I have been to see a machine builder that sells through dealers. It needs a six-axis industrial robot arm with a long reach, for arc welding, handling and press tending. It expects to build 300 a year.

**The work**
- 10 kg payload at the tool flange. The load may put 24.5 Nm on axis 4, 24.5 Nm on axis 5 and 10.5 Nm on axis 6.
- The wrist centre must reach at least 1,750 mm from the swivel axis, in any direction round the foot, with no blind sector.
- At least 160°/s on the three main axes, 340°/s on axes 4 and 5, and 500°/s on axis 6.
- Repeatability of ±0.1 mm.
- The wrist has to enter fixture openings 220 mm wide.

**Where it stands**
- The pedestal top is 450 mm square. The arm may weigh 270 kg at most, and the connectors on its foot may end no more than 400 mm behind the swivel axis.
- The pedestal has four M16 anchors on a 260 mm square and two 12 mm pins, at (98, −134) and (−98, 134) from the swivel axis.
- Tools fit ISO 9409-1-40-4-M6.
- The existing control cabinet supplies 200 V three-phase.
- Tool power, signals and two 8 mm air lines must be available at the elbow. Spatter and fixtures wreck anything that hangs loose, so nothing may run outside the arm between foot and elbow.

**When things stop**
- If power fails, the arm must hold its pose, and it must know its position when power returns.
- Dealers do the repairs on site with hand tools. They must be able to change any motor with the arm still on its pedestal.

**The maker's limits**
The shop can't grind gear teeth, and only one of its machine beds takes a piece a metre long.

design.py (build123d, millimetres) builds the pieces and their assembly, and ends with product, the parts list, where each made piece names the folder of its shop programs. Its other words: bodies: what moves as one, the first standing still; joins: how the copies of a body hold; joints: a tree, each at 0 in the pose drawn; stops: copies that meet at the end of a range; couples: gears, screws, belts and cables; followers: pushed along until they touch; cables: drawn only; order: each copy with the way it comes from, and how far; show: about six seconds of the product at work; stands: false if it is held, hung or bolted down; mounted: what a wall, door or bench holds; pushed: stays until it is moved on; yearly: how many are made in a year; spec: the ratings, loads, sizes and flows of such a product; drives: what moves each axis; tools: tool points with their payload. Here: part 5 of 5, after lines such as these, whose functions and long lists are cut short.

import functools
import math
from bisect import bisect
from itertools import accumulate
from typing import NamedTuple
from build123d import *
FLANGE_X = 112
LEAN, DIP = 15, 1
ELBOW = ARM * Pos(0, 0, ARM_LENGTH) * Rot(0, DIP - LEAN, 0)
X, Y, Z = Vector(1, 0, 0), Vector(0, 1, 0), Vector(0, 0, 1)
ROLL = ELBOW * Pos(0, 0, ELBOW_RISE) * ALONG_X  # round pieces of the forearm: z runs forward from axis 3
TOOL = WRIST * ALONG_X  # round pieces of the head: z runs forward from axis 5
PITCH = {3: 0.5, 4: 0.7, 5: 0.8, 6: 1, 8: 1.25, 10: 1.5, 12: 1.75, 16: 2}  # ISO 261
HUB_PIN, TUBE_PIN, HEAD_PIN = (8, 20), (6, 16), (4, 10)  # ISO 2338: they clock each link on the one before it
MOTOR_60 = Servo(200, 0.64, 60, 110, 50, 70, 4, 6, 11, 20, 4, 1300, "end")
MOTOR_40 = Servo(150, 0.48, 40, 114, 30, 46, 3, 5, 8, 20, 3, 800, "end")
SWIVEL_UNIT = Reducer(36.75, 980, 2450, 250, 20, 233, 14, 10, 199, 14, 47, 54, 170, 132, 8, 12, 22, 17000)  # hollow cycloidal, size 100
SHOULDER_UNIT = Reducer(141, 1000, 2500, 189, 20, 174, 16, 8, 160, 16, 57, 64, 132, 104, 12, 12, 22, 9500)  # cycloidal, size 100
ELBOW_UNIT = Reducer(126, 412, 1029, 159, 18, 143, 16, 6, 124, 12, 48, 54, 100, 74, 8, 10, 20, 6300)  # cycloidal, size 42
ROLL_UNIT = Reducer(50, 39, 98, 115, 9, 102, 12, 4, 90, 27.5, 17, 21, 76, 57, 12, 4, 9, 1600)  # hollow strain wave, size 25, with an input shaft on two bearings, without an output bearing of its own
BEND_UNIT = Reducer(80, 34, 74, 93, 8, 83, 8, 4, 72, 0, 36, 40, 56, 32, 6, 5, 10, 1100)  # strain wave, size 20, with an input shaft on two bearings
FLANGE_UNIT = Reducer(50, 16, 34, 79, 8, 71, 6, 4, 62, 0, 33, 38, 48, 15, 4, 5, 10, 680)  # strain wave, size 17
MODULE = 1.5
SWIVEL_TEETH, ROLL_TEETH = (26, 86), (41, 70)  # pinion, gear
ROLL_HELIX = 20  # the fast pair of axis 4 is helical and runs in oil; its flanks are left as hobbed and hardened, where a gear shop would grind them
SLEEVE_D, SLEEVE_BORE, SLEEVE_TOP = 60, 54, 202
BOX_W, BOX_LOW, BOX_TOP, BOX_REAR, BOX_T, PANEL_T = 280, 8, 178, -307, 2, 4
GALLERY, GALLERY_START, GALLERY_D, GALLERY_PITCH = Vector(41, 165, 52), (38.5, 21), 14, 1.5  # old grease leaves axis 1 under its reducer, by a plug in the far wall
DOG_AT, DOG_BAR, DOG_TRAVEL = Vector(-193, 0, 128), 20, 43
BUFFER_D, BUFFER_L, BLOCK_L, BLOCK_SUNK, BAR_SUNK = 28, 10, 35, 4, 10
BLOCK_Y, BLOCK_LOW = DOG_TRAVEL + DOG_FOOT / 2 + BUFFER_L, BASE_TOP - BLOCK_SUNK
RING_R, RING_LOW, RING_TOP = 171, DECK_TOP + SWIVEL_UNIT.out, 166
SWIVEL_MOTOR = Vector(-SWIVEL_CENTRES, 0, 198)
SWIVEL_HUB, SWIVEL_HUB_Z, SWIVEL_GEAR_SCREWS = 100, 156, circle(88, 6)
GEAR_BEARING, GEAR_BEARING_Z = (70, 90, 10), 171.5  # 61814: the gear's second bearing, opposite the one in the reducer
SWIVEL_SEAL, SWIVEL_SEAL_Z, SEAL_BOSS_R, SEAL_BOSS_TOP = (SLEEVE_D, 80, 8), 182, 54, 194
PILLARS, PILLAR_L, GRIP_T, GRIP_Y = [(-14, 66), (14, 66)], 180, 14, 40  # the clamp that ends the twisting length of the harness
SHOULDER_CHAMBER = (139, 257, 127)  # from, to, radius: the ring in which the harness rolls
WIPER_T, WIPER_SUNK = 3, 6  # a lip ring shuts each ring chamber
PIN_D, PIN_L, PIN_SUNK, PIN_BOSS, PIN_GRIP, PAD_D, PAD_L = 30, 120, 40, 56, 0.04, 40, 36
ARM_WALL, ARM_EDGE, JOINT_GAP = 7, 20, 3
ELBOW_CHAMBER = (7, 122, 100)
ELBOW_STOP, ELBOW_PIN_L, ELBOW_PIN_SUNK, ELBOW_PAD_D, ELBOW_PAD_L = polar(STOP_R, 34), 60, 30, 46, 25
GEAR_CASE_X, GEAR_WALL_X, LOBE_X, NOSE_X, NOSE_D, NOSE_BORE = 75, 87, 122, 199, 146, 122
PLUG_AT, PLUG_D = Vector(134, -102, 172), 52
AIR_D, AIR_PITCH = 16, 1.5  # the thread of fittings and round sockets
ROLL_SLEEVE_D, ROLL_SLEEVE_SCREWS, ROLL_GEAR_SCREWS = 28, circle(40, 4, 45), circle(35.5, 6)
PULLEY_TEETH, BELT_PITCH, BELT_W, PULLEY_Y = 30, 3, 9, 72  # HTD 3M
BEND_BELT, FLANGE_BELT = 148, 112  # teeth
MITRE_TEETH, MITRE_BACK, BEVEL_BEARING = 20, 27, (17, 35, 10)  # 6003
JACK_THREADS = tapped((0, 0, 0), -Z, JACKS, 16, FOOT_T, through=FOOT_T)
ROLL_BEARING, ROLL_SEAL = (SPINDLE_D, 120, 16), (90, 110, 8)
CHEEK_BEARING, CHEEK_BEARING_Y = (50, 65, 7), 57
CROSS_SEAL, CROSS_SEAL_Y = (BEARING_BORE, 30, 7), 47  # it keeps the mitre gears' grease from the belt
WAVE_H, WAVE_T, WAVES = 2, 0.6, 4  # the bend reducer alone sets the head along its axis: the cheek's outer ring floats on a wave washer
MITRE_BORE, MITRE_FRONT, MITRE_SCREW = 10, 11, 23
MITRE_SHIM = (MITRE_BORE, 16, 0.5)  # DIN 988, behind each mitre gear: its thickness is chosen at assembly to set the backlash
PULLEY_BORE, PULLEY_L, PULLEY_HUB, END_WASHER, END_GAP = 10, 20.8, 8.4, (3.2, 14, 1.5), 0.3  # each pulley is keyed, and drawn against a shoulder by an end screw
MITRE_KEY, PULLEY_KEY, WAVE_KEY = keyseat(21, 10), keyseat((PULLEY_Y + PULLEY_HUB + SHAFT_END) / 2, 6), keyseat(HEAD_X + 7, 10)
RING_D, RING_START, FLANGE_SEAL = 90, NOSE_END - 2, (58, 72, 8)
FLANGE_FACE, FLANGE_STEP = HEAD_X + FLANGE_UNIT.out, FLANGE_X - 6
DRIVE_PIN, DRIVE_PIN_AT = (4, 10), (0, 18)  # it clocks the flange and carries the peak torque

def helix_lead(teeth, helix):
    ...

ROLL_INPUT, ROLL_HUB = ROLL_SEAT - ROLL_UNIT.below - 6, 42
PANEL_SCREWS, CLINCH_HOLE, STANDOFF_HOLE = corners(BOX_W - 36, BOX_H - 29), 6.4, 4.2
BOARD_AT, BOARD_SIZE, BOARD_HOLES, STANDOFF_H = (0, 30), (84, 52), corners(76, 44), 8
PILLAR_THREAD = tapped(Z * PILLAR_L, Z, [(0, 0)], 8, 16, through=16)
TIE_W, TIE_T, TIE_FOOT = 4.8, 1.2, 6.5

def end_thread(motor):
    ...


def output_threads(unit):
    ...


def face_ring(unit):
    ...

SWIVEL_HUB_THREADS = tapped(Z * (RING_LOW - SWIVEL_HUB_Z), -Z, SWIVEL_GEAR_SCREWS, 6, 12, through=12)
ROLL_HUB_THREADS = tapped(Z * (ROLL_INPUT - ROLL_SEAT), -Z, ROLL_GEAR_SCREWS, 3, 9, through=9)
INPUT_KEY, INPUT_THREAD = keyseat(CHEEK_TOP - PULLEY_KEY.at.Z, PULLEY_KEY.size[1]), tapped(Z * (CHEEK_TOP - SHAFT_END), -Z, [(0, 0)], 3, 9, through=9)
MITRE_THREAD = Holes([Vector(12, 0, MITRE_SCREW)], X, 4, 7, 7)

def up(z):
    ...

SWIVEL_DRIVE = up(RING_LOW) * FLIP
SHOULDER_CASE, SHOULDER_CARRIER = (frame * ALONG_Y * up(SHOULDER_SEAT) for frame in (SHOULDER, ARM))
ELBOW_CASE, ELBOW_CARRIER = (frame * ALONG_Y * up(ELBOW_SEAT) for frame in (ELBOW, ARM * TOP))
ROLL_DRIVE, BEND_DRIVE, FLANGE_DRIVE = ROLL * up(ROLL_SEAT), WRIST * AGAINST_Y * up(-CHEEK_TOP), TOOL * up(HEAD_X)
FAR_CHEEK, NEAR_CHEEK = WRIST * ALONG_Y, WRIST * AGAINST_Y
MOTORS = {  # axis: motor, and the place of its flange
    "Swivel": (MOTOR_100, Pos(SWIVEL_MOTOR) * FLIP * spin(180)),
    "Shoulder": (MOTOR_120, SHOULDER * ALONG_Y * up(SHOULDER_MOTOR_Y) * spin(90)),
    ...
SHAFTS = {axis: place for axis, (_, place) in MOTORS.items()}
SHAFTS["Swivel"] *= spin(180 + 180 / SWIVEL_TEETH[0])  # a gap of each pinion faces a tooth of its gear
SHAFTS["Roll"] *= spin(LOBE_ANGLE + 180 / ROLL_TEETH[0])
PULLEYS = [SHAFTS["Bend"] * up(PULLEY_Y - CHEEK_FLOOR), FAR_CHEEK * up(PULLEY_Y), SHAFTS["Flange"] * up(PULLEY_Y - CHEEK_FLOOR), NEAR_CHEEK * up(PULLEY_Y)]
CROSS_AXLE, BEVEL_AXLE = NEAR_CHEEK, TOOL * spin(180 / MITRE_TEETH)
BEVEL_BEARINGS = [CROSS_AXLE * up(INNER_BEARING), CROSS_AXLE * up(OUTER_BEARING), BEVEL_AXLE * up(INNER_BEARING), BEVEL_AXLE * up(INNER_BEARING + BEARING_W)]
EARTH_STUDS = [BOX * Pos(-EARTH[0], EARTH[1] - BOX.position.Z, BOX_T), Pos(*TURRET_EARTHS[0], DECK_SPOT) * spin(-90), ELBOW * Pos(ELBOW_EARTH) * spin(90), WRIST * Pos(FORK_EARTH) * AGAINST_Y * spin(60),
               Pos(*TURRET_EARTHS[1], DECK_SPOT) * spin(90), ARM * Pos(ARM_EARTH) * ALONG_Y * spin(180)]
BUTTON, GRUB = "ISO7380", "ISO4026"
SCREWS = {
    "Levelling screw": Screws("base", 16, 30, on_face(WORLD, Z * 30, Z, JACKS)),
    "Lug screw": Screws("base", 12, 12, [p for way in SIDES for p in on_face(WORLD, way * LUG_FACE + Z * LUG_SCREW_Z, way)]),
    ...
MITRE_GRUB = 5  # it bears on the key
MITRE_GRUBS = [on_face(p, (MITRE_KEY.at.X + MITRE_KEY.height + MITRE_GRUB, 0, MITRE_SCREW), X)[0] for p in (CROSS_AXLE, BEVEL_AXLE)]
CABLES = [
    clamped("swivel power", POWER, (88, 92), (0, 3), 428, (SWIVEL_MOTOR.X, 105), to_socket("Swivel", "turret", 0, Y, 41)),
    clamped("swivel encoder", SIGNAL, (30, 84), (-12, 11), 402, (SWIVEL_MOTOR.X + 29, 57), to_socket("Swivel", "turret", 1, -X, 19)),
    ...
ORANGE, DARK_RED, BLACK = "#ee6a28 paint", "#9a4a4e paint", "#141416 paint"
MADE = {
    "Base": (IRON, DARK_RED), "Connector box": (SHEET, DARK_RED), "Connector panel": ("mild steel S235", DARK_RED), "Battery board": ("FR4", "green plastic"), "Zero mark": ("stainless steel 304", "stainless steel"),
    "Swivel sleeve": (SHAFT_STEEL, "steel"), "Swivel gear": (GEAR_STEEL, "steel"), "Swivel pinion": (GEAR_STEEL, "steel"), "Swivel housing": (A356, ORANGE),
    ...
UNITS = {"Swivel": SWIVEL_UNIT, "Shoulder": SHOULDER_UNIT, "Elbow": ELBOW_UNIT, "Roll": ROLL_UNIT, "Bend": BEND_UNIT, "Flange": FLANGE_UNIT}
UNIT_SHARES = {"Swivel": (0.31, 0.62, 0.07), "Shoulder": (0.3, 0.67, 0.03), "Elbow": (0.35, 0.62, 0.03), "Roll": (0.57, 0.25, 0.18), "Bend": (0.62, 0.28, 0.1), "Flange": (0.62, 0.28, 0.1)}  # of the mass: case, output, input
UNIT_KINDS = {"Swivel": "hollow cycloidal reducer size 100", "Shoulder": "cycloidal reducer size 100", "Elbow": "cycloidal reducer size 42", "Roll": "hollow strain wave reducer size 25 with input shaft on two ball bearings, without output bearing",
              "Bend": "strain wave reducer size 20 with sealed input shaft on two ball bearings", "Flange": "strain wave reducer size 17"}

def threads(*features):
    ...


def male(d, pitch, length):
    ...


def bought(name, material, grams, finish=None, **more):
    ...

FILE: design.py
def drive_pieces(axis):
    motor, unit = MOTORS[axis][0], UNITS[axis]
    servo = f"AC servo motor 200 V {motor.watts} W, {motor.torque} Nm, {5000 if motor.watts > 750 else 6000} rpm at most, with 24 V brake, absolute encoder, PTC thermal protector and shaft seal"
    reducer = f"{UNIT_KINDS[axis]}, ratio {unit.ratio}, {unit.rated} Nm"
    hub = {"Swivel": [SWIVEL_HUB_THREADS], "Roll": [ROLL_HUB_THREADS], "Bend": [INPUT_THREAD]}.get(axis, [])
    case, output, rest = (unit.grams * share for share in UNIT_SHARES[axis])
    return {
        f"{axis} stator": bought(servo, "steel", motor.grams * 0.52, BLACK),
        f"{axis} brake": bought(servo, "steel", motor.grams * 0.2, BLACK),
        f"{axis} encoder": bought(servo, "PBT-GF30", motor.grams * 0.04, "black plastic"),
        f"{axis} rotor": bought(servo, "steel", motor.grams * 0.24, threads=threads(end_thread(motor))),
        f"{axis} reducer case": bought(reducer, "steel", case),
        f"{axis} reducer output": bought(reducer, "steel", output, threads=threads(output_threads(unit))),
        f"{axis} reducer input": bought(reducer, "steel", rest, threads=threads(*hub)),
    }


def bearing(name, number, sizes, grams):
    return {f"{name} {part}": bought(f"sealed deep groove ball bearing {number}, {' x '.join(map(str, sizes))}", "bearing steel", grams * share, "steel") for part, share in (("outer", 0.65), ("inner", 0.35))}


def seal(sizes, grams):
    return bought(f"radial shaft seal DIN 3760 A {' x '.join(map(str, sizes))}", "rubber NBR", grams, "black rubber")


def key(w, h, length):
    return bought(f"parallel key DIN 6885 A {w} x {h} x {length}", "steel", w * h * length / 135)


def bumper(bore, od, length):
    return bought(f"urethane bumper sleeve {bore} x {od} x {length}", "rubber PU", (od ** 2 - bore ** 2) * length / 1060, "black rubber")


BOUGHT = {
    **{name: piece for axis in MOTORS for name, piece in drive_pieces(axis).items()},
    **{name: {"bought": f"{row.standard} M{row.m}x{row.length}", "finish": "blackened steel"} for name, row in SCREWS.items()},
    **bearing("Gear bearing", 61814, GEAR_BEARING, 130), **bearing("Cheek bearing", 61810, CHEEK_BEARING, 52),
    **{f"Roll bearing {part}": bought("crossed roller bearing 80 x 120 x 16, split outer ring, 42.1 kN", "bearing steel", grams, "steel") for part, grams in (("outer", 402.4), ("inner", 297.6))},
    "Wave washer": bought(f"wave spring washer for bearing 61810, 64.6 x 61 x {WAVE_T}, {WAVES} waves, free height 4.2, 50 N at {WAVE_H}", "spring steel", 1.7, "steel"),
    "Bevel bearing outer": {"bought": "BEARING 6003"}, "Bevel bearing inner": {"bought": "BEARING 6003"},
    **{f"{axis} case ring": {"bought": f"ORING {UNITS[axis].body - 3}x2"} for axis in ("Swivel", "Shoulder", "Elbow")},
    **{f"{axis} carrier ring": {"bought": f"ORING {face_ring(UNITS[axis])}x2"} for axis in ("Swivel", "Shoulder", "Elbow")},
    "Roll nose ring": {"bought": f"ORING {NOSE_BORE - 3}x2"}, "Swivel sleeve ring": {"bought": f"ORING {SLEEVE_D - 3}x2"}, "Roll sleeve ring": {"bought": f"ORING {ROLL_SLEEVE_D - 2.5}x1.5"},
    "Swivel seal": seal(SWIVEL_SEAL, 24), "Roll sleeve seal": seal((ROLL_SLEEVE_D, 40, 7), 7), "Roll seal": seal(ROLL_SEAL, 36), "Flange seal": seal(FLANGE_SEAL, 17), "Cross shaft seal": seal(CROSS_SEAL, 6),
    **{f"{axis} wiper": bought(f"axial lip seal ring {2 * r} x {2 * (r + WIPER_T)} x {WIPER_SUNK + JOINT_GAP}", "rubber NBR", r / 5, "black rubber") for axis, (_, _, r) in (("Shoulder", SHOULDER_CHAMBER), ("Elbow", ELBOW_CHAMBER))},
    "Gear plug": bought(f"end cover seal {PLUG_D} x 8", "rubber NBR", 18, "black rubber"),
    "Swivel key": key(6, 6, 25), "Elbow key": key(6, 6, 25), "Shoulder key": key(8, 7, 32), "Roll key": key(5, 5, 16), "Bend motor key": key(4, 4, 12), "Flange motor key": key(3, 3, 12),
    "Pulley key": key(3, 3, PULLEY_KEY.size[1]), "Mitre key": key(3, 3, MITRE_KEY.size[1]), "Flange key": key(3, 3, WAVE_KEY.size[1]),
    "Pulley washer": bought("shaft end washer {} x {} x {}".format(*END_WASHER), "steel", 1.7),
    "Swivel grease plug": bought(f"taper screw plug DIN 906 M{GALLERY_D}x{GALLERY_PITCH}", "steel", 8, "zinc steel", threads=male(GALLERY_D, GALLERY_PITCH, 8)),
    "Clamp pillar": bought(f"hexagon spacer M8 x {PILLAR_L}, male and female", "steel", 205, "zinc steel", threads=male(8, PITCH[8], 12) + threads(PILLAR_THREAD)),
    "Harness clamp": bought("split cable clamp with rubber inserts, 5 leads", "PA6", 40, "black plastic"),
    "Swivel washer": bought("washer DIN 440 6.6 x 22 x 2", "steel", 5.4), "Roll washer": bought("washer DIN 440 5.5 x 18 x 2", "steel", 3.6), "Lock nut": {"bought": "ISO4035 M16"},
    "Earth terminal": bought("ring terminal M6 for 4 mm2", "copper", 2, "tin"), "Earth washer": bought("serrated lock washer DIN 6798 A 6.4", "spring steel", 0.4, "zinc steel"),
    "Cable entry": bought("split cable entry strip with grommets and strain relief clamp, 11 leads", "PA6", 40, "black plastic"),
    "Circlip": bought("external circlip DIN 471 17 x 1", "spring steel", 0.8, "blackened steel", flexible=True),
    "Stop bar": bought(f"hardened shaft {DOG_BAR} f7 x {2 * (BLOCK_Y + BAR_SUNK) - 1:g}", "bearing steel", 405, "steel"), "Stop buffer": bumper(DOG_BAR, BUFFER_D, BUFFER_L),
    "Elbow stop": bought(f"hardened dowel pin ISO 8735 {PIN_D} x {ELBOW_PIN_L}", "bearing steel", 330, "steel"), "Elbow stop pad": bumper(PIN_D, ELBOW_PAD_D, ELBOW_PAD_L),
    "Shoulder stop": bought(f"hardened dowel pin ISO 8735 {PIN_D} x {PIN_L}", "bearing steel", 660, "steel"), "Shoulder stop pad": bumper(PIN_D, PAD_D, PAD_L),
    **{name: {"bought": "ISO2338 {}x{}".format(*size)} for name, size in (("Flange pin", DRIVE_PIN), ("Hub pin", HUB_PIN), ("Tube pin", TUBE_PIN), ("Head pin", HEAD_PIN))},
    **{name: bought(f"cable tie {TIE_W} x 160", "PA6", 1, "black plastic", flexible=True) for name in ("Shoulder tie", "Elbow tie")},
    **{name: bought(f"cable tie {TIE_W} x 160 with an M5 screw eye", "PA6", 2, "black plastic") for name in ("Turret tie", "Hood tie")},
    "Grease nipple": bought("grease nipple DIN 71412 A M8", "steel", 5, "zinc steel", threads=male(8, PITCH[8], 6)),
    **{name: bought(f"timing pulley HTD 3M, {PULLEY_TEETH} teeth, bore {bore} with keyway, {kind}", "aluminium", grams)
       for name, bore, kind, grams in (("Bend pulley", MOTOR_60.shaft, "flanged", 22), ("Flange pulley", MOTOR_40.shaft, "flanged", 24), ("Plain pulley", PULLEY_BORE, "without flanges", 15))},
    "Bend belt": bought(f"timing belt HTD {BEND_BELT * BELT_PITCH}-3M-{BELT_W}", "rubber CR", 11, "black rubber"), "Flange belt": bought(f"timing belt HTD {FLANGE_BELT * BELT_PITCH}-3M-{BELT_W}", "rubber CR", 8, "black rubber"),
    "Mitre gear": bought(f"hardened mitre gear, module {MODULE}, {MITRE_TEETH} teeth, bore {MITRE_BORE} with keyway", "steel", 52, threads=threads(MITRE_THREAD)),

    "Mitre shim": bought("shim ring {} x {} x {}, steel, DIN 988".format(*MITRE_SHIM), "steel", 0.5),
    "Mitre set screw": {"bought": f"{GRUB} M4x{MITRE_GRUB}"},
    "Clinch nut": {"bought": "CLINCH M5"}, "Standoff": {"bought": f"STANDOFF M3x{STANDOFF_H}"},
    "Motor connector": bought("modular rectangular connector 16B, keyed, 250 V, 12 poles of 40 A and 17 of 10 A", "aluminium", 230, "grey paint"), "Encoder connector": bought("rectangular connector 10B, keyed, 42 poles, 50 V 10 A", "aluminium", 190, "grey paint"),
    "User signal connector": bought("rectangular connector 6B, keyed, 24 poles, 50 V 10 A", "aluminium", 150, "grey paint"), "User power connector": bought("rectangular connector 6B, keyed, 10 poles, 250 V 16 A", "aluminium", 150, "grey paint"),
    "Air inlet": bought("bulkhead fitting PT 3/8 for 8 mm hose", "brass", 45, "nickel", threads=male(AIR_D, AIR_PITCH, PANEL_T + 14)), "Air inlet nut": {"bought": f"ISO4035 M{AIR_D}x{AIR_PITCH}"},
    "Air outlet": bought("bulkhead fitting for 8 mm hose", "brass", 38, "nickel", threads=male(AIR_D, AIR_PITCH, 14)), "User socket": bought("round panel socket, keyed, 60 V 5 A", "brass", 30, "nickel", threads=male(AIR_D, AIR_PITCH, 14)),
    "Junction block": bought("junction block with keyed plugs, 250 V, 4 poles of 40 A and 44 of 10 A", "PA6", 90, "grey plastic"),
}
PIECES = {**{name: {"folder": name.lower().replace(" ", "_"), "material": material, "finish": finish} for name, (material, finish) in MADE.items()}, **BOUGHT}
PIECES["Base"]["threads"] = threads(JACK_THREADS)


def one(*names):
    return [f"{name}-1" for name in names]


def copies(name, *numbers):
    return [f"{name}-{k}" for k in numbers or range(1, len(SCREWS[name].places) + 1)]


def stator(axis):
    return one(f"{axis} stator", f"{axis} brake", f"{axis} encoder")


def earth_tag(k):
    return [f"Earth washer-{k}", f"Earth terminal-{k}"]


def bevel_bearing(k):
    return [f"Bevel bearing outer-{k}", f"Bevel bearing inner-{k}"]


PULLEY_COPIES = ["Bend pulley-1", "Plain pulley-1", "Flange pulley-1", "Plain pulley-2"]
BODIES = {
    "base": one("Base", "Swivel reducer output", "Swivel carrier ring", "Swivel sleeve", "Swivel sleeve ring"),
    "dog": one("Stop dog"),
    "turret": one("Swivel housing", "Swivel reducer case", "Swivel case ring", "Swivel seal", "Gear bearing outer", "Harness clamp", "Turret", "Turret cover", "Swivel stop", "Grease nipple", "Shoulder reducer case", "Shoulder case ring", "Shoulder cap", "Shoulder stop", "Shoulder stop pad", "Shoulder wiper", "Turret tie")
    + ["Zero mark-2", "Hub pin-4"] + copies("Clamp pillar", 1, 2) + earth_tag(2) + earth_tag(5) + stator("Swivel") + stator("Shoulder"),
    "swivel input": one("Swivel reducer input", "Swivel gear", "Gear bearing inner"),
    "swivel rotor": one("Swivel rotor", "Swivel key", "Swivel pinion", "Swivel washer"),
    "arm": one("Lower arm", "Shoulder reducer output", "Shoulder carrier ring", "Elbow reducer output", "Elbow carrier ring", "Shoulder cover", "Elbow cover", "Shoulder tie", "Elbow tie") + copies("Grease nipple", 2, 3) + copies("Hub pin", 2, 3) + earth_tag(6),
    "shoulder rotor": one("Shoulder rotor", "Shoulder key", "Shoulder reducer input"),
    "elbow": one("Elbow housing", "Elbow reducer case", "Elbow case ring", "Elbow cap", "Elbow stop", "Elbow stop pad", "Elbow wiper", "Hood", "Hood gasket", "Lead grommet", "Junction block", "Hood tie", "Gear plug", "Roll sleeve seal", "Roll reducer case", "Roll nose", "Roll nose ring", "Roll bearing outer", "Roll retainer", "Roll seal")
    + copies("User socket", 1, 2) + copies("Air outlet", 1, 2) + earth_tag(3) + stator("Elbow") + stator("Roll"),
    "elbow rotor": one("Elbow rotor", "Elbow key", "Elbow reducer input"),
    "forearm": one("Roll spindle", "Roll hub", "Roll reducer output", "Roll bearing inner", "Roll sleeve", "Roll sleeve ring", "Lead clamp", "Extension", "Wrist fork", "Bend motor plate", "Flange motor plate", "Bend belt", "Flange belt", "Bend reducer case", "Bearing cheek", "Cheek bearing outer", "Wave washer")
    + ["Zero mark-4"] + copies("Tube pin", 1, 2) + copies("Wrist gasket", 1, 2) + copies("Wrist cover", 1, 2) + earth_tag(4) + stator("Bend") + stator("Flange"),
    "roll input": one("Roll reducer input", "Roll gear"),
    "roll rotor": one("Roll rotor", "Roll key", "Roll pinion", "Roll washer"),
    "head": one("Head", "Bend reducer output", "Trunnion", "Cheek bearing inner", "Flange reducer case", "Nose housing", "Nose ring", "Flange seal", "Cross shaft seal") + ["Zero mark-3"] + copies("Head pin", 1, 2, 3) + copies("Bevel bearing outer", 1, 2, 3, 4),
    "bend input": ["Bend reducer input-1", "Plain pulley-1", "Pulley key-1", "Pulley washer-2"],
    "bend rotor": one("Bend rotor", "Bend motor key", "Bend pulley", "Pulley washer"),
    "flange": one("Tool flange", "Flange pin", "Flange reducer output"),
    "flange input": one("Bevel shaft", "Flange key", "Flange reducer input") + ["Mitre gear-2", "Mitre shim-2", "Mitre key-2", "Mitre set screw-2", "Circlip-2"] + copies("Bevel bearing inner", 3, 4),
    "cross shaft": one("Cross shaft", "Mitre gear", "Mitre shim", "Mitre key", "Mitre set screw", "Circlip") + ["Plain pulley-2", "Pulley key-2", "Pulley washer-4"] + copies("Bevel bearing inner", 1, 2),
    "flange rotor": ["Flange rotor-1", "Flange motor key-1", "Flange pulley-1", "Pulley washer-3"],
}
for screw_name, screw_row in SCREWS.items():
    BODIES[screw_row.body] += copies(screw_name)


def way_of(place):
    return Plane(place).z_dir


def hinge(name, on, moves, place, *limits):
    return {"name": name, "type": "hinge", "on": on, "moves": moves, "at": place.position, "axis": way_of(place), **({"range": list(limits)} if limits else {})}


def inner_hinge(name, on, place):
    return hinge(name, on, name, place)


def geared(follows, drive, ratio, axis):
    return {"follows": follows, "drive": drive, "ratio": ratio, "between": one(f"{axis} reducer input", f"{axis} reducer output"), "unit": True}


def servo(axis, rated, peak, speed, **more):
    return {"joint": axis.lower(), "by": one(f"{axis} stator", f"{axis} rotor"), "rated": rated, "peak": peak, "speed": speed, "brake": True, **more}


# ---------------------------------------------------------------- order of assembly
FORWARD, UPWARD = way_of(ROLL), way_of(ELBOW)


def put(names, way=None, travel=40):
    names = [n if n[0] == "@" or n[-1].isdigit() else f"{n}-1" for n in ([names] if isinstance(names, str) else names)]
    return {"put": names, "from": way, "travel": travel} if way else {"put": names}


def sprung(name):
    """A circlip is spread, an O-ring stretched over its part."""
    return {**put(name), "in_place": "opened"}


def drive_in(*names, travel=0):
    steps = []
    for name in names:
        row, ways = SCREWS[name], {}
        for copy, place in zip(copies(name), row.places):
            ways.setdefault(tuple(round(c, 5) for c in way_of(place)), []).append(copy)
        steps += [put(group, way, travel or row.length + 2) for way, group in ways.items()]
    return steps


def flange_bolts(name):
    """Each comes in from the side, between the flanges."""
    row = SCREWS[name]
    middle = sum((p.position for p in row.places), Vector()) / len(row.places)
    return [{"put": [copy], "path": [FORWARD * (row.length + 2), (place.position - middle) * 1.5]} for copy, place in zip(copies(name), row.places)]


def group(name, *steps):
    return {"group": name, "steps": list(steps)}


def unit_of(axis):
    return one(f"{axis} reducer case", f"{axis} reducer output", f"{axis} reducer input")


def motor_of(axis):
    return stator(axis) + one(f"{axis} rotor")


def keyed_motor(axis):
    return [put(motor_of(axis)), put(f"{axis} key", Plane(SHAFTS[axis]).x_dir, 10)]


def pinion_motor(axis):
    out = way_of(SHAFTS[axis])
    return group(f"{axis} motor", *keyed_motor(axis), put(f"{axis} pinion", out, 50), put(f"{axis} washer", out, 20), *drive_in(f"{axis} end screw"))


def pulley_on(k, key_copy, screw):
    out = way_of(PULLEYS[k - 1])
    return [put(key_copy, Plane(PULLEYS[k - 1]).x_dir, 6), put(PULLEY_COPIES[k - 1], out, 30), put(f"Pulley washer-{k}", out, 10), *drive_in(screw, travel=16)]


def wrist_motor(axis, k):
    return group(f"{axis} motor", put(motor_of(axis)), put(f"{axis} motor plate", way_of(SHAFTS[axis]), 30), *drive_in(f"{axis} motor screw"), *pulley_on(k, f"{axis} motor key", f"{axis} end screw"))


def mitre_on(k, axle):
    return [put(f"Mitre shim-{k}", -way_of(axle), 25), put(f"Mitre key-{k}", Plane(axle).x_dir, 10), put(f"Mitre gear-{k}", -way_of(axle), 25), put(f"Mitre set screw-{k}", way_of(MITRE_GRUBS[k - 1]), 12)]


def earth_stud(k, link, travel=40):
    return [*[put(copy, way_of(EARTH_STUDS[k - 1]), travel) for copy in earth_tag(k)], *drive_in(f"{link} earth screw")]


def sealed_unit(axis, place):
    return group(f"{axis} unit", put(unit_of(axis)), sprung(f"{axis} case ring"), put(f"{axis} carrier ring", way_of(place), 10))


ORDER = [
    put("Base"), group("sleeve", put("Swivel sleeve"), sprung("Swivel sleeve ring")), put("@sleeve", -Z, 210), put(copies("Lock nut", 1, 2, 3, 4), Z, 110), *drive_in("Levelling screw", travel=130), *drive_in("Swivel sleeve screw", "Lug screw"), put("Zero mark", -Y), *drive_in("Base mark screw"),
    put("Swivel grease plug", Y, 30),
    group("swivel stop", put("Stop bar"), put("Stop dog", Y, 110), *[put(f"{name}-{k}", way) for name in ("Stop buffer", "Stop block") for k, way in ((1, Y), (2, -Y))]), put("@swivel stop", Z, 20), *drive_in("Stop block screw"),
    group("turret",
          put("Swivel housing"), put("Swivel seal", -Z, 70), put("Grease nipple", Y), put("Zero mark-2", -Y), *drive_in("Turret mark screw"), *earth_stud(2, "Turret"), *earth_stud(5, "Link"),
          group("Swivel unit", *sealed_unit("Swivel", SWIVEL_DRIVE)["steps"], put("Hub pin", -Z, 20), put("Swivel gear", Z), *drive_in("Swivel gear screw"), put(["Gear bearing outer", "Gear bearing inner"], Z)), put("@Swivel unit", -Z, 70), *drive_in("Swivel case bolt"),
          pinion_motor("Swivel"), put("@Swivel motor", Z, 60), *drive_in("Swivel motor screw"),
          put(copies("Clamp pillar", 1, 2), Z, 20), put("Harness clamp", Z, 20), *drive_in("Harness clamp screw"), put("Hub pin-4", Z),
          put("Turret", Z, 230), *drive_in("Turret bolt"), put("Swivel stop", -Z), *drive_in("Swivel stop screw")),
    put("@turret", Z, 160), *drive_in("Swivel carrier bolt"),
    sealed_unit("Shoulder", SHOULDER_CASE), put("@Shoulder unit", Y, 100), *drive_in("Shoulder case bolt"),
    {"put": ["Turret tie-1"], "path": [-Y * 30, X * 60 + Z * 30, -Y * 180]}, *drive_in("Turret tie screw", "Shoulder grease plug"),
    group("Shoulder motor", *keyed_motor("Shoulder")), put("@Shoulder motor", -Y, 240), *drive_in("Shoulder motor screw", "Shoulder end screw"),
    put("Shoulder stop", Y, 45), put("Shoulder stop pad", Y, 45), put("Shoulder wiper", Y), put("Hub pin-2", Y, 20),
    put("Lower arm", Y, 60), *drive_in("Shoulder carrier bolt"), put(copies("Grease nipple", 2, 3), Y, 90), *earth_stud(6, "Arm", 90),
    group("elbow",
          put("Elbow housing"), sealed_unit("Elbow", ELBOW_CASE), put("@Elbow unit", Y, 90), *drive_in("Elbow case bolt", "Elbow grease plug"),
          group("Elbow motor", *keyed_motor("Elbow")), put("@Elbow motor", -Y, 190), *drive_in("Elbow motor screw", "Elbow end screw"),
          put("Elbow stop", Y), put("Elbow stop pad", Y), put("Elbow wiper", Y), put("Hub pin-3", Y, 20), put("Roll sleeve seal", FORWARD, 140),
          put("Junction block", UPWARD), put("Hood tie", UPWARD), *drive_in("Junction screw", "Hood tie screw"), *earth_stud(3, "Elbow"),
          group("hood", put("Hood"), put("Lead grommet", -UPWARD), put("Hood gasket", FORWARD, 10), put(copies("User socket", 1, 2) + copies("Air outlet", 1, 2), -FORWARD)), {"put": ["@hood"], "path": [UPWARD * 3, -FORWARD * 4, UPWARD * 130]}, *drive_in("Hood screw"),
          pinion_motor("Roll"), put("@Roll motor", -FORWARD, 50), *drive_in("Roll motor screw"), put("Gear plug", FORWARD, 15),
          group("roll cartridge",
                put("Roll nose"), sprung("Roll nose ring"), put(unit_of("Roll"), -FORWARD), *drive_in("Roll case screw"), put("Roll gear", -FORWARD), *drive_in("Roll gear screw"),
                put("Roll hub", FORWARD, 70), put(["Roll bearing outer", "Roll bearing inner"], FORWARD)),
          {**put("@roll cartridge", FORWARD, 130), "lead": helix_lead(ROLL_TEETH[1], -ROLL_HELIX), "at": ROLL.position},  # it turns as its gear slides into the pinion
          group("retainer", put("Roll retainer"), put("Roll seal", FORWARD)), put("@retainer", FORWARD), *drive_in("Roll nose screw"),
          put("Roll spindle", FORWARD, 80), *drive_in("Spindle screw"), group("roll sleeve", put("Roll sleeve"), sprung("Roll sleeve ring")), put("@roll sleeve", FORWARD, 190), *drive_in("Roll sleeve screw", "Oil plug")),
    put("@elbow", -Y, 60), *drive_in("Elbow carrier bolt"),
    put("Tube pin-1", FORWARD), put("Extension", FORWARD), *flange_bolts("Extension bolt"), put("Tube pin-2", FORWARD),
    group("wrist",
          put("Wrist fork"), put("Lead clamp", -FORWARD, 10), group("head", put("Head"), put("Head pin-1", Y, 30), put(copies("Head pin", 2, 3), FORWARD), put("Zero mark-3", UPWARD), *drive_in("Head mark screw", "Grease plug")),
          put("@head", FORWARD, 130), put(unit_of("Bend"), Y, 60), *drive_in("Bend case screw", "Head screw"), put("Zero mark-4", UPWARD), *drive_in("Fork mark screw"),
          group("bevel shaft", put("Bevel shaft"), put(bevel_bearing(3), FORWARD, 50), put(bevel_bearing(4), FORWARD), sprung("Circlip-2"), put("Flange key", Plane(BEVEL_AXLE).x_dir, 10), *mitre_on(2, BEVEL_AXLE)),
          put("@bevel shaft", FORWARD, 60), put(unit_of("Flange"), FORWARD), *drive_in("Flange case screw"), *drive_in("Generator screw", travel=36), put("Nose housing", FORWARD, 50), *drive_in("Nose screw"),
          put("Nose ring", FORWARD), *drive_in("Nose ring screw"), put("Flange seal", FORWARD), put("Flange pin", FORWARD), put("Tool flange", FORWARD), *drive_in("Tool flange screw"),
          group("trunnion", put("Trunnion"), put("Cross shaft seal", -Y), group("cross shaft", put("Cross shaft"), put(bevel_bearing(1), -Y, 70)), put("@cross shaft", Y, 80), put(bevel_bearing(2), -Y), sprung("Circlip-1"), *mitre_on(1, CROSS_AXLE)),
          put("@trunnion", -Y, 90), *drive_in("Trunnion screw"), put(["Cheek bearing outer", "Cheek bearing inner"], -Y),
          group("cheek", put("Bearing cheek"), put("Wave washer", Y)), put("@cheek", -Y, 50), *drive_in("Cheek screw"),
          wrist_motor("Bend", 1), put("@Bend motor", Y, 150), wrist_motor("Flange", 3), put("@Flange motor", -Y, 150), *pulley_on(2, "Pulley key-1", "Bend input screw"), *pulley_on(4, "Pulley key-2", "Cross shaft screw"),
          {**put("Bend belt"), "in_place": "wound"}, {**put("Flange belt"), "in_place": "wound"}, *drive_in("Bend plate screw", "Flange plate screw"), *earth_stud(4, "Wrist"),  # a belt is hooked over the flanged pulley and slid on to the plain one
          put("Wrist gasket-1", Y), put("Wrist cover-1", Y), put("Wrist gasket-2", -Y), put("Wrist cover-2", -Y), *drive_in("Far cover screw", "Near cover screw")),
    put("@wrist", FORWARD), *flange_bolts("Wrist bolt"),
    group("box", put("Connector box"), put("Box side-1", Y), put("Box side-2", -Y), *[{"put": [f"Clinch nut-{k + 1}"], "path": [X * 5, Z * -v / 2, -X * 30]} for k, (_, v) in enumerate(PANEL_SCREWS)],
          put(copies("Standoff", 1, 2, 3, 4), X, 12), put("Battery board", -X, 110), *drive_in("Board screw", travel=110)),
    put("@box", -X), put("Earth washer", -X, 110), put("Earth terminal", -X, 110), {"put": ["Cable entry-1"], "path": [-X * 50, Z * 60, -X * 60]}, *drive_in("Box screw", "Earth screw", "Entry screw", travel=120),
    group("panel", put("Connector panel"), put(["Motor connector", "Encoder connector", "User signal connector", "User power connector"], -X), *drive_in("Connector screw"), put(copies("Air inlet", 1, 2), -X), put(copies("Air inlet nut", 1, 2), X)),
    put("Panel gasket", -X), put("@panel", -X), *drive_in("Panel screw"),
    *[{**put(tie), "in_place": "tied"} for tie in ("Shoulder tie", "Elbow tie")],
    put(["Turret cover", "Shoulder cover", "Elbow cover"], Y), put(["Shoulder cap", "Elbow cap"], -Y, 60), *drive_in("Turret cover screw", "Shoulder cover screw", "Elbow cover screw", "Shoulder cap screw", "Elbow cap screw"),
]

PRESSED = [
    ("Swivel seal-1", "Swivel housing-1"), ("Roll sleeve seal-1", "Elbow housing-1"), ("Gear plug-1", "Elbow housing-1"), ("Roll seal-1", "Roll retainer-1"), ("Flange seal-1", "Nose ring-1"), ("Lead clamp-1", "Wrist fork-1"),
    ("Shoulder stop-1", "Turret-1"), ("Shoulder stop pad-1", "Shoulder stop-1"), ("Elbow stop-1", "Elbow housing-1"), ("Elbow stop pad-1", "Elbow stop-1"), *[(f"Stop buffer-{k}", "Stop bar-1") for k in (1, 2)],
    ("Shoulder wiper-1", "Turret-1"), ("Elbow wiper-1", "Elbow housing-1"), ("Cross shaft seal-1", "Trunnion-1"), *[(f"Head pin-{k}", "Head-1") for k in (2, 3)], ("Hub pin-1", "Swivel reducer output-1"),
    ("Gear bearing inner-1", "Swivel gear-1"), ("Cheek bearing inner-1", "Trunnion-1"),
    *[(f"Bevel bearing inner-{k}", "Cross shaft-1" if k < 3 else "Bevel shaft-1") for k in range(1, 5)],  # the outer rings slide up to shoulders: in the trunnion the shaft's collar and circlip hold them, in the head the reducer's pilot
    *[(f"{name}-{k}", "Connector box-1") for name in ("Clinch nut", "Standoff") for k in range(1, 5)],
]

product = {
    "name": "Six-axis long-reach industrial robot arm, 10 kg",
    "yearly": 300,
    "pieces": PIECES,
    "bodies": BODIES,
    "joins": [[*pair, "press"] for pair in PRESSED] + [[gasket, "Hood-1", "glue"] for gasket in one("Lead grommet", "Hood gasket")] + [[plate, "Connector box-1", "weld"] for plate in copies("Box side", 1, 2)]
    + [[tie, "Lower arm-1", "tie"] for tie in one("Shoulder tie", "Elbow tie")],
    "joints": [
        hinge("swivel", "base", "turret", up(RING_LOW), -185, 185),
        hinge("shoulder", "turret", "arm", SHOULDER_CASE, -105 - LEAN, 160 - LEAN),
        hinge("elbow", "arm", "elbow", ELBOW_CASE, -180 + LEAN - DIP, 80 + LEAN - DIP),
        hinge("roll", "elbow", "forearm", ROLL_DRIVE, -195, 195),
        hinge("bend", "forearm", "head", FAR_CHEEK, -135, 135),
        hinge("flange", "head", "flange", TOOL * up(FLANGE_FACE), -360, 360),
        {"name": "dog", "type": "slide", "on": "base", "moves": "dog", "at": DOG_AT, "axis": Y, "range": [-DOG_TRAVEL, DOG_TRAVEL]},
        inner_hinge("swivel input", "turret", up(SWIVEL_HUB_Z)), inner_hinge("swivel rotor", "turret", Pos(SWIVEL_MOTOR)),
        inner_hinge("shoulder rotor", "turret", SHAFTS["Shoulder"]), inner_hinge("elbow rotor", "elbow", SHAFTS["Elbow"]),
        inner_hinge("roll input", "elbow", ROLL * up(ROLL_INPUT)), inner_hinge("roll rotor", "elbow", SHAFTS["Roll"]),
        inner_hinge("bend input", "forearm", PULLEYS[1]), inner_hinge("bend rotor", "forearm", SHAFTS["Bend"]),
        inner_hinge("flange input", "head", BEVEL_BEARINGS[3]), inner_hinge("cross shaft", "head", BEVEL_BEARINGS[1]), inner_hinge("flange rotor", "forearm", SHAFTS["Flange"]),
    ],
    "stops": [{"joint": "dog", "at": way * DOG_TRAVEL, "between": ["Stop dog-1", buffer]} for way, buffer in zip((1, -1), copies("Stop buffer", 1, 2))],
    "followers": [{"joint": "dog", "between": one("Stop dog", "Swivel stop"), "pushed": True}],
    "couples": [
        geared("swivel input", "swivel", -SWIVEL_UNIT.ratio, "Swivel"),
        {"follows": "swivel rotor", "drive": "swivel input", "ratio": -SWIVEL_TEETH[1] / SWIVEL_TEETH[0], "between": one("Swivel pinion", "Swivel gear")},
        geared("shoulder rotor", "shoulder", SHOULDER_UNIT.ratio, "Shoulder"),
        geared("elbow rotor", "elbow", -ELBOW_UNIT.ratio, "Elbow"),
        geared("roll input", "roll", -ROLL_UNIT.ratio, "Roll"),
        {"follows": "roll rotor", "drive": "roll input", "ratio": -ROLL_TEETH[1] / ROLL_TEETH[0], "between": one("Roll pinion", "Roll gear")},
        geared("bend input", "bend", -BEND_UNIT.ratio, "Bend"),
        {"follows": "bend rotor", "drive": "bend input", "between": PULLEY_COPIES[:2], "belt": "Bend belt-1"},
        geared("flange input", "flange", -FLANGE_UNIT.ratio, "Flange"),
        {"follows": "cross shaft", "drive": "flange input", "ratio": -1, "between": copies("Mitre gear", 1, 2)},
        {"follows": "flange rotor", "drive": "cross shaft", "between": PULLEY_COPIES[2:], "belt": "Flange belt-1"},
    ],
    "drives": [servo("Swivel", 460, 1390, 190), servo("Shoulder", 1000, 2500, 180), servo("Elbow", 412, 1029, 190), servo("Roll", 39, 98, 380), servo("Bend", 34, 74, 380), servo("Flange", 16, 34, 600, **{"with": "bend"})],
    "tools": [{"on": "Tool flange-1", "at": (TOOL * up(FLANGE_X)).position, "payload_kg": 10}],
    "cables": CABLES,
    "order": ORDER,
    "show": [
        {"move": {"swivel": -55, "shoulder": 22, "elbow": 12, "bend": 55}, "seconds": 1.3},
        {"move": {"swivel": -55, "shoulder": 34, "elbow": 10, "bend": 45, "flange": 90}, "seconds": 0.6},
        {"move": {"swivel": 10, "shoulder": -25, "elbow": -12, "roll": 110, "bend": -70, "flange": -120}, "seconds": 1.4},
        {"move": {"swivel": 65, "shoulder": 30, "elbow": 8, "roll": -90, "bend": 70, "flange": 250}, "seconds": 1.5},
        {"move": {"swivel": 0, "shoulder": 0, "elbow": 0, "roll": 0, "bend": 0, "flange": 0}, "seconds": 1.4},
    ],
    "stands": False,
    "mounted": ["Base-1"],
    "spec": {"grams": 230000, "volts": 200, "mates": [["Tool flange-1", "PCD 40"], ["Base-1", "holes 260"]],
             "loads": [{"on": "Tool flange-1", "newtons": 98, "way": -Z}, *[{"joint": joint, "newton_metres": torque} for joint, torque in (("roll", 24.5), ("bend", 24.5), ("flange", 10.5))]]},
}
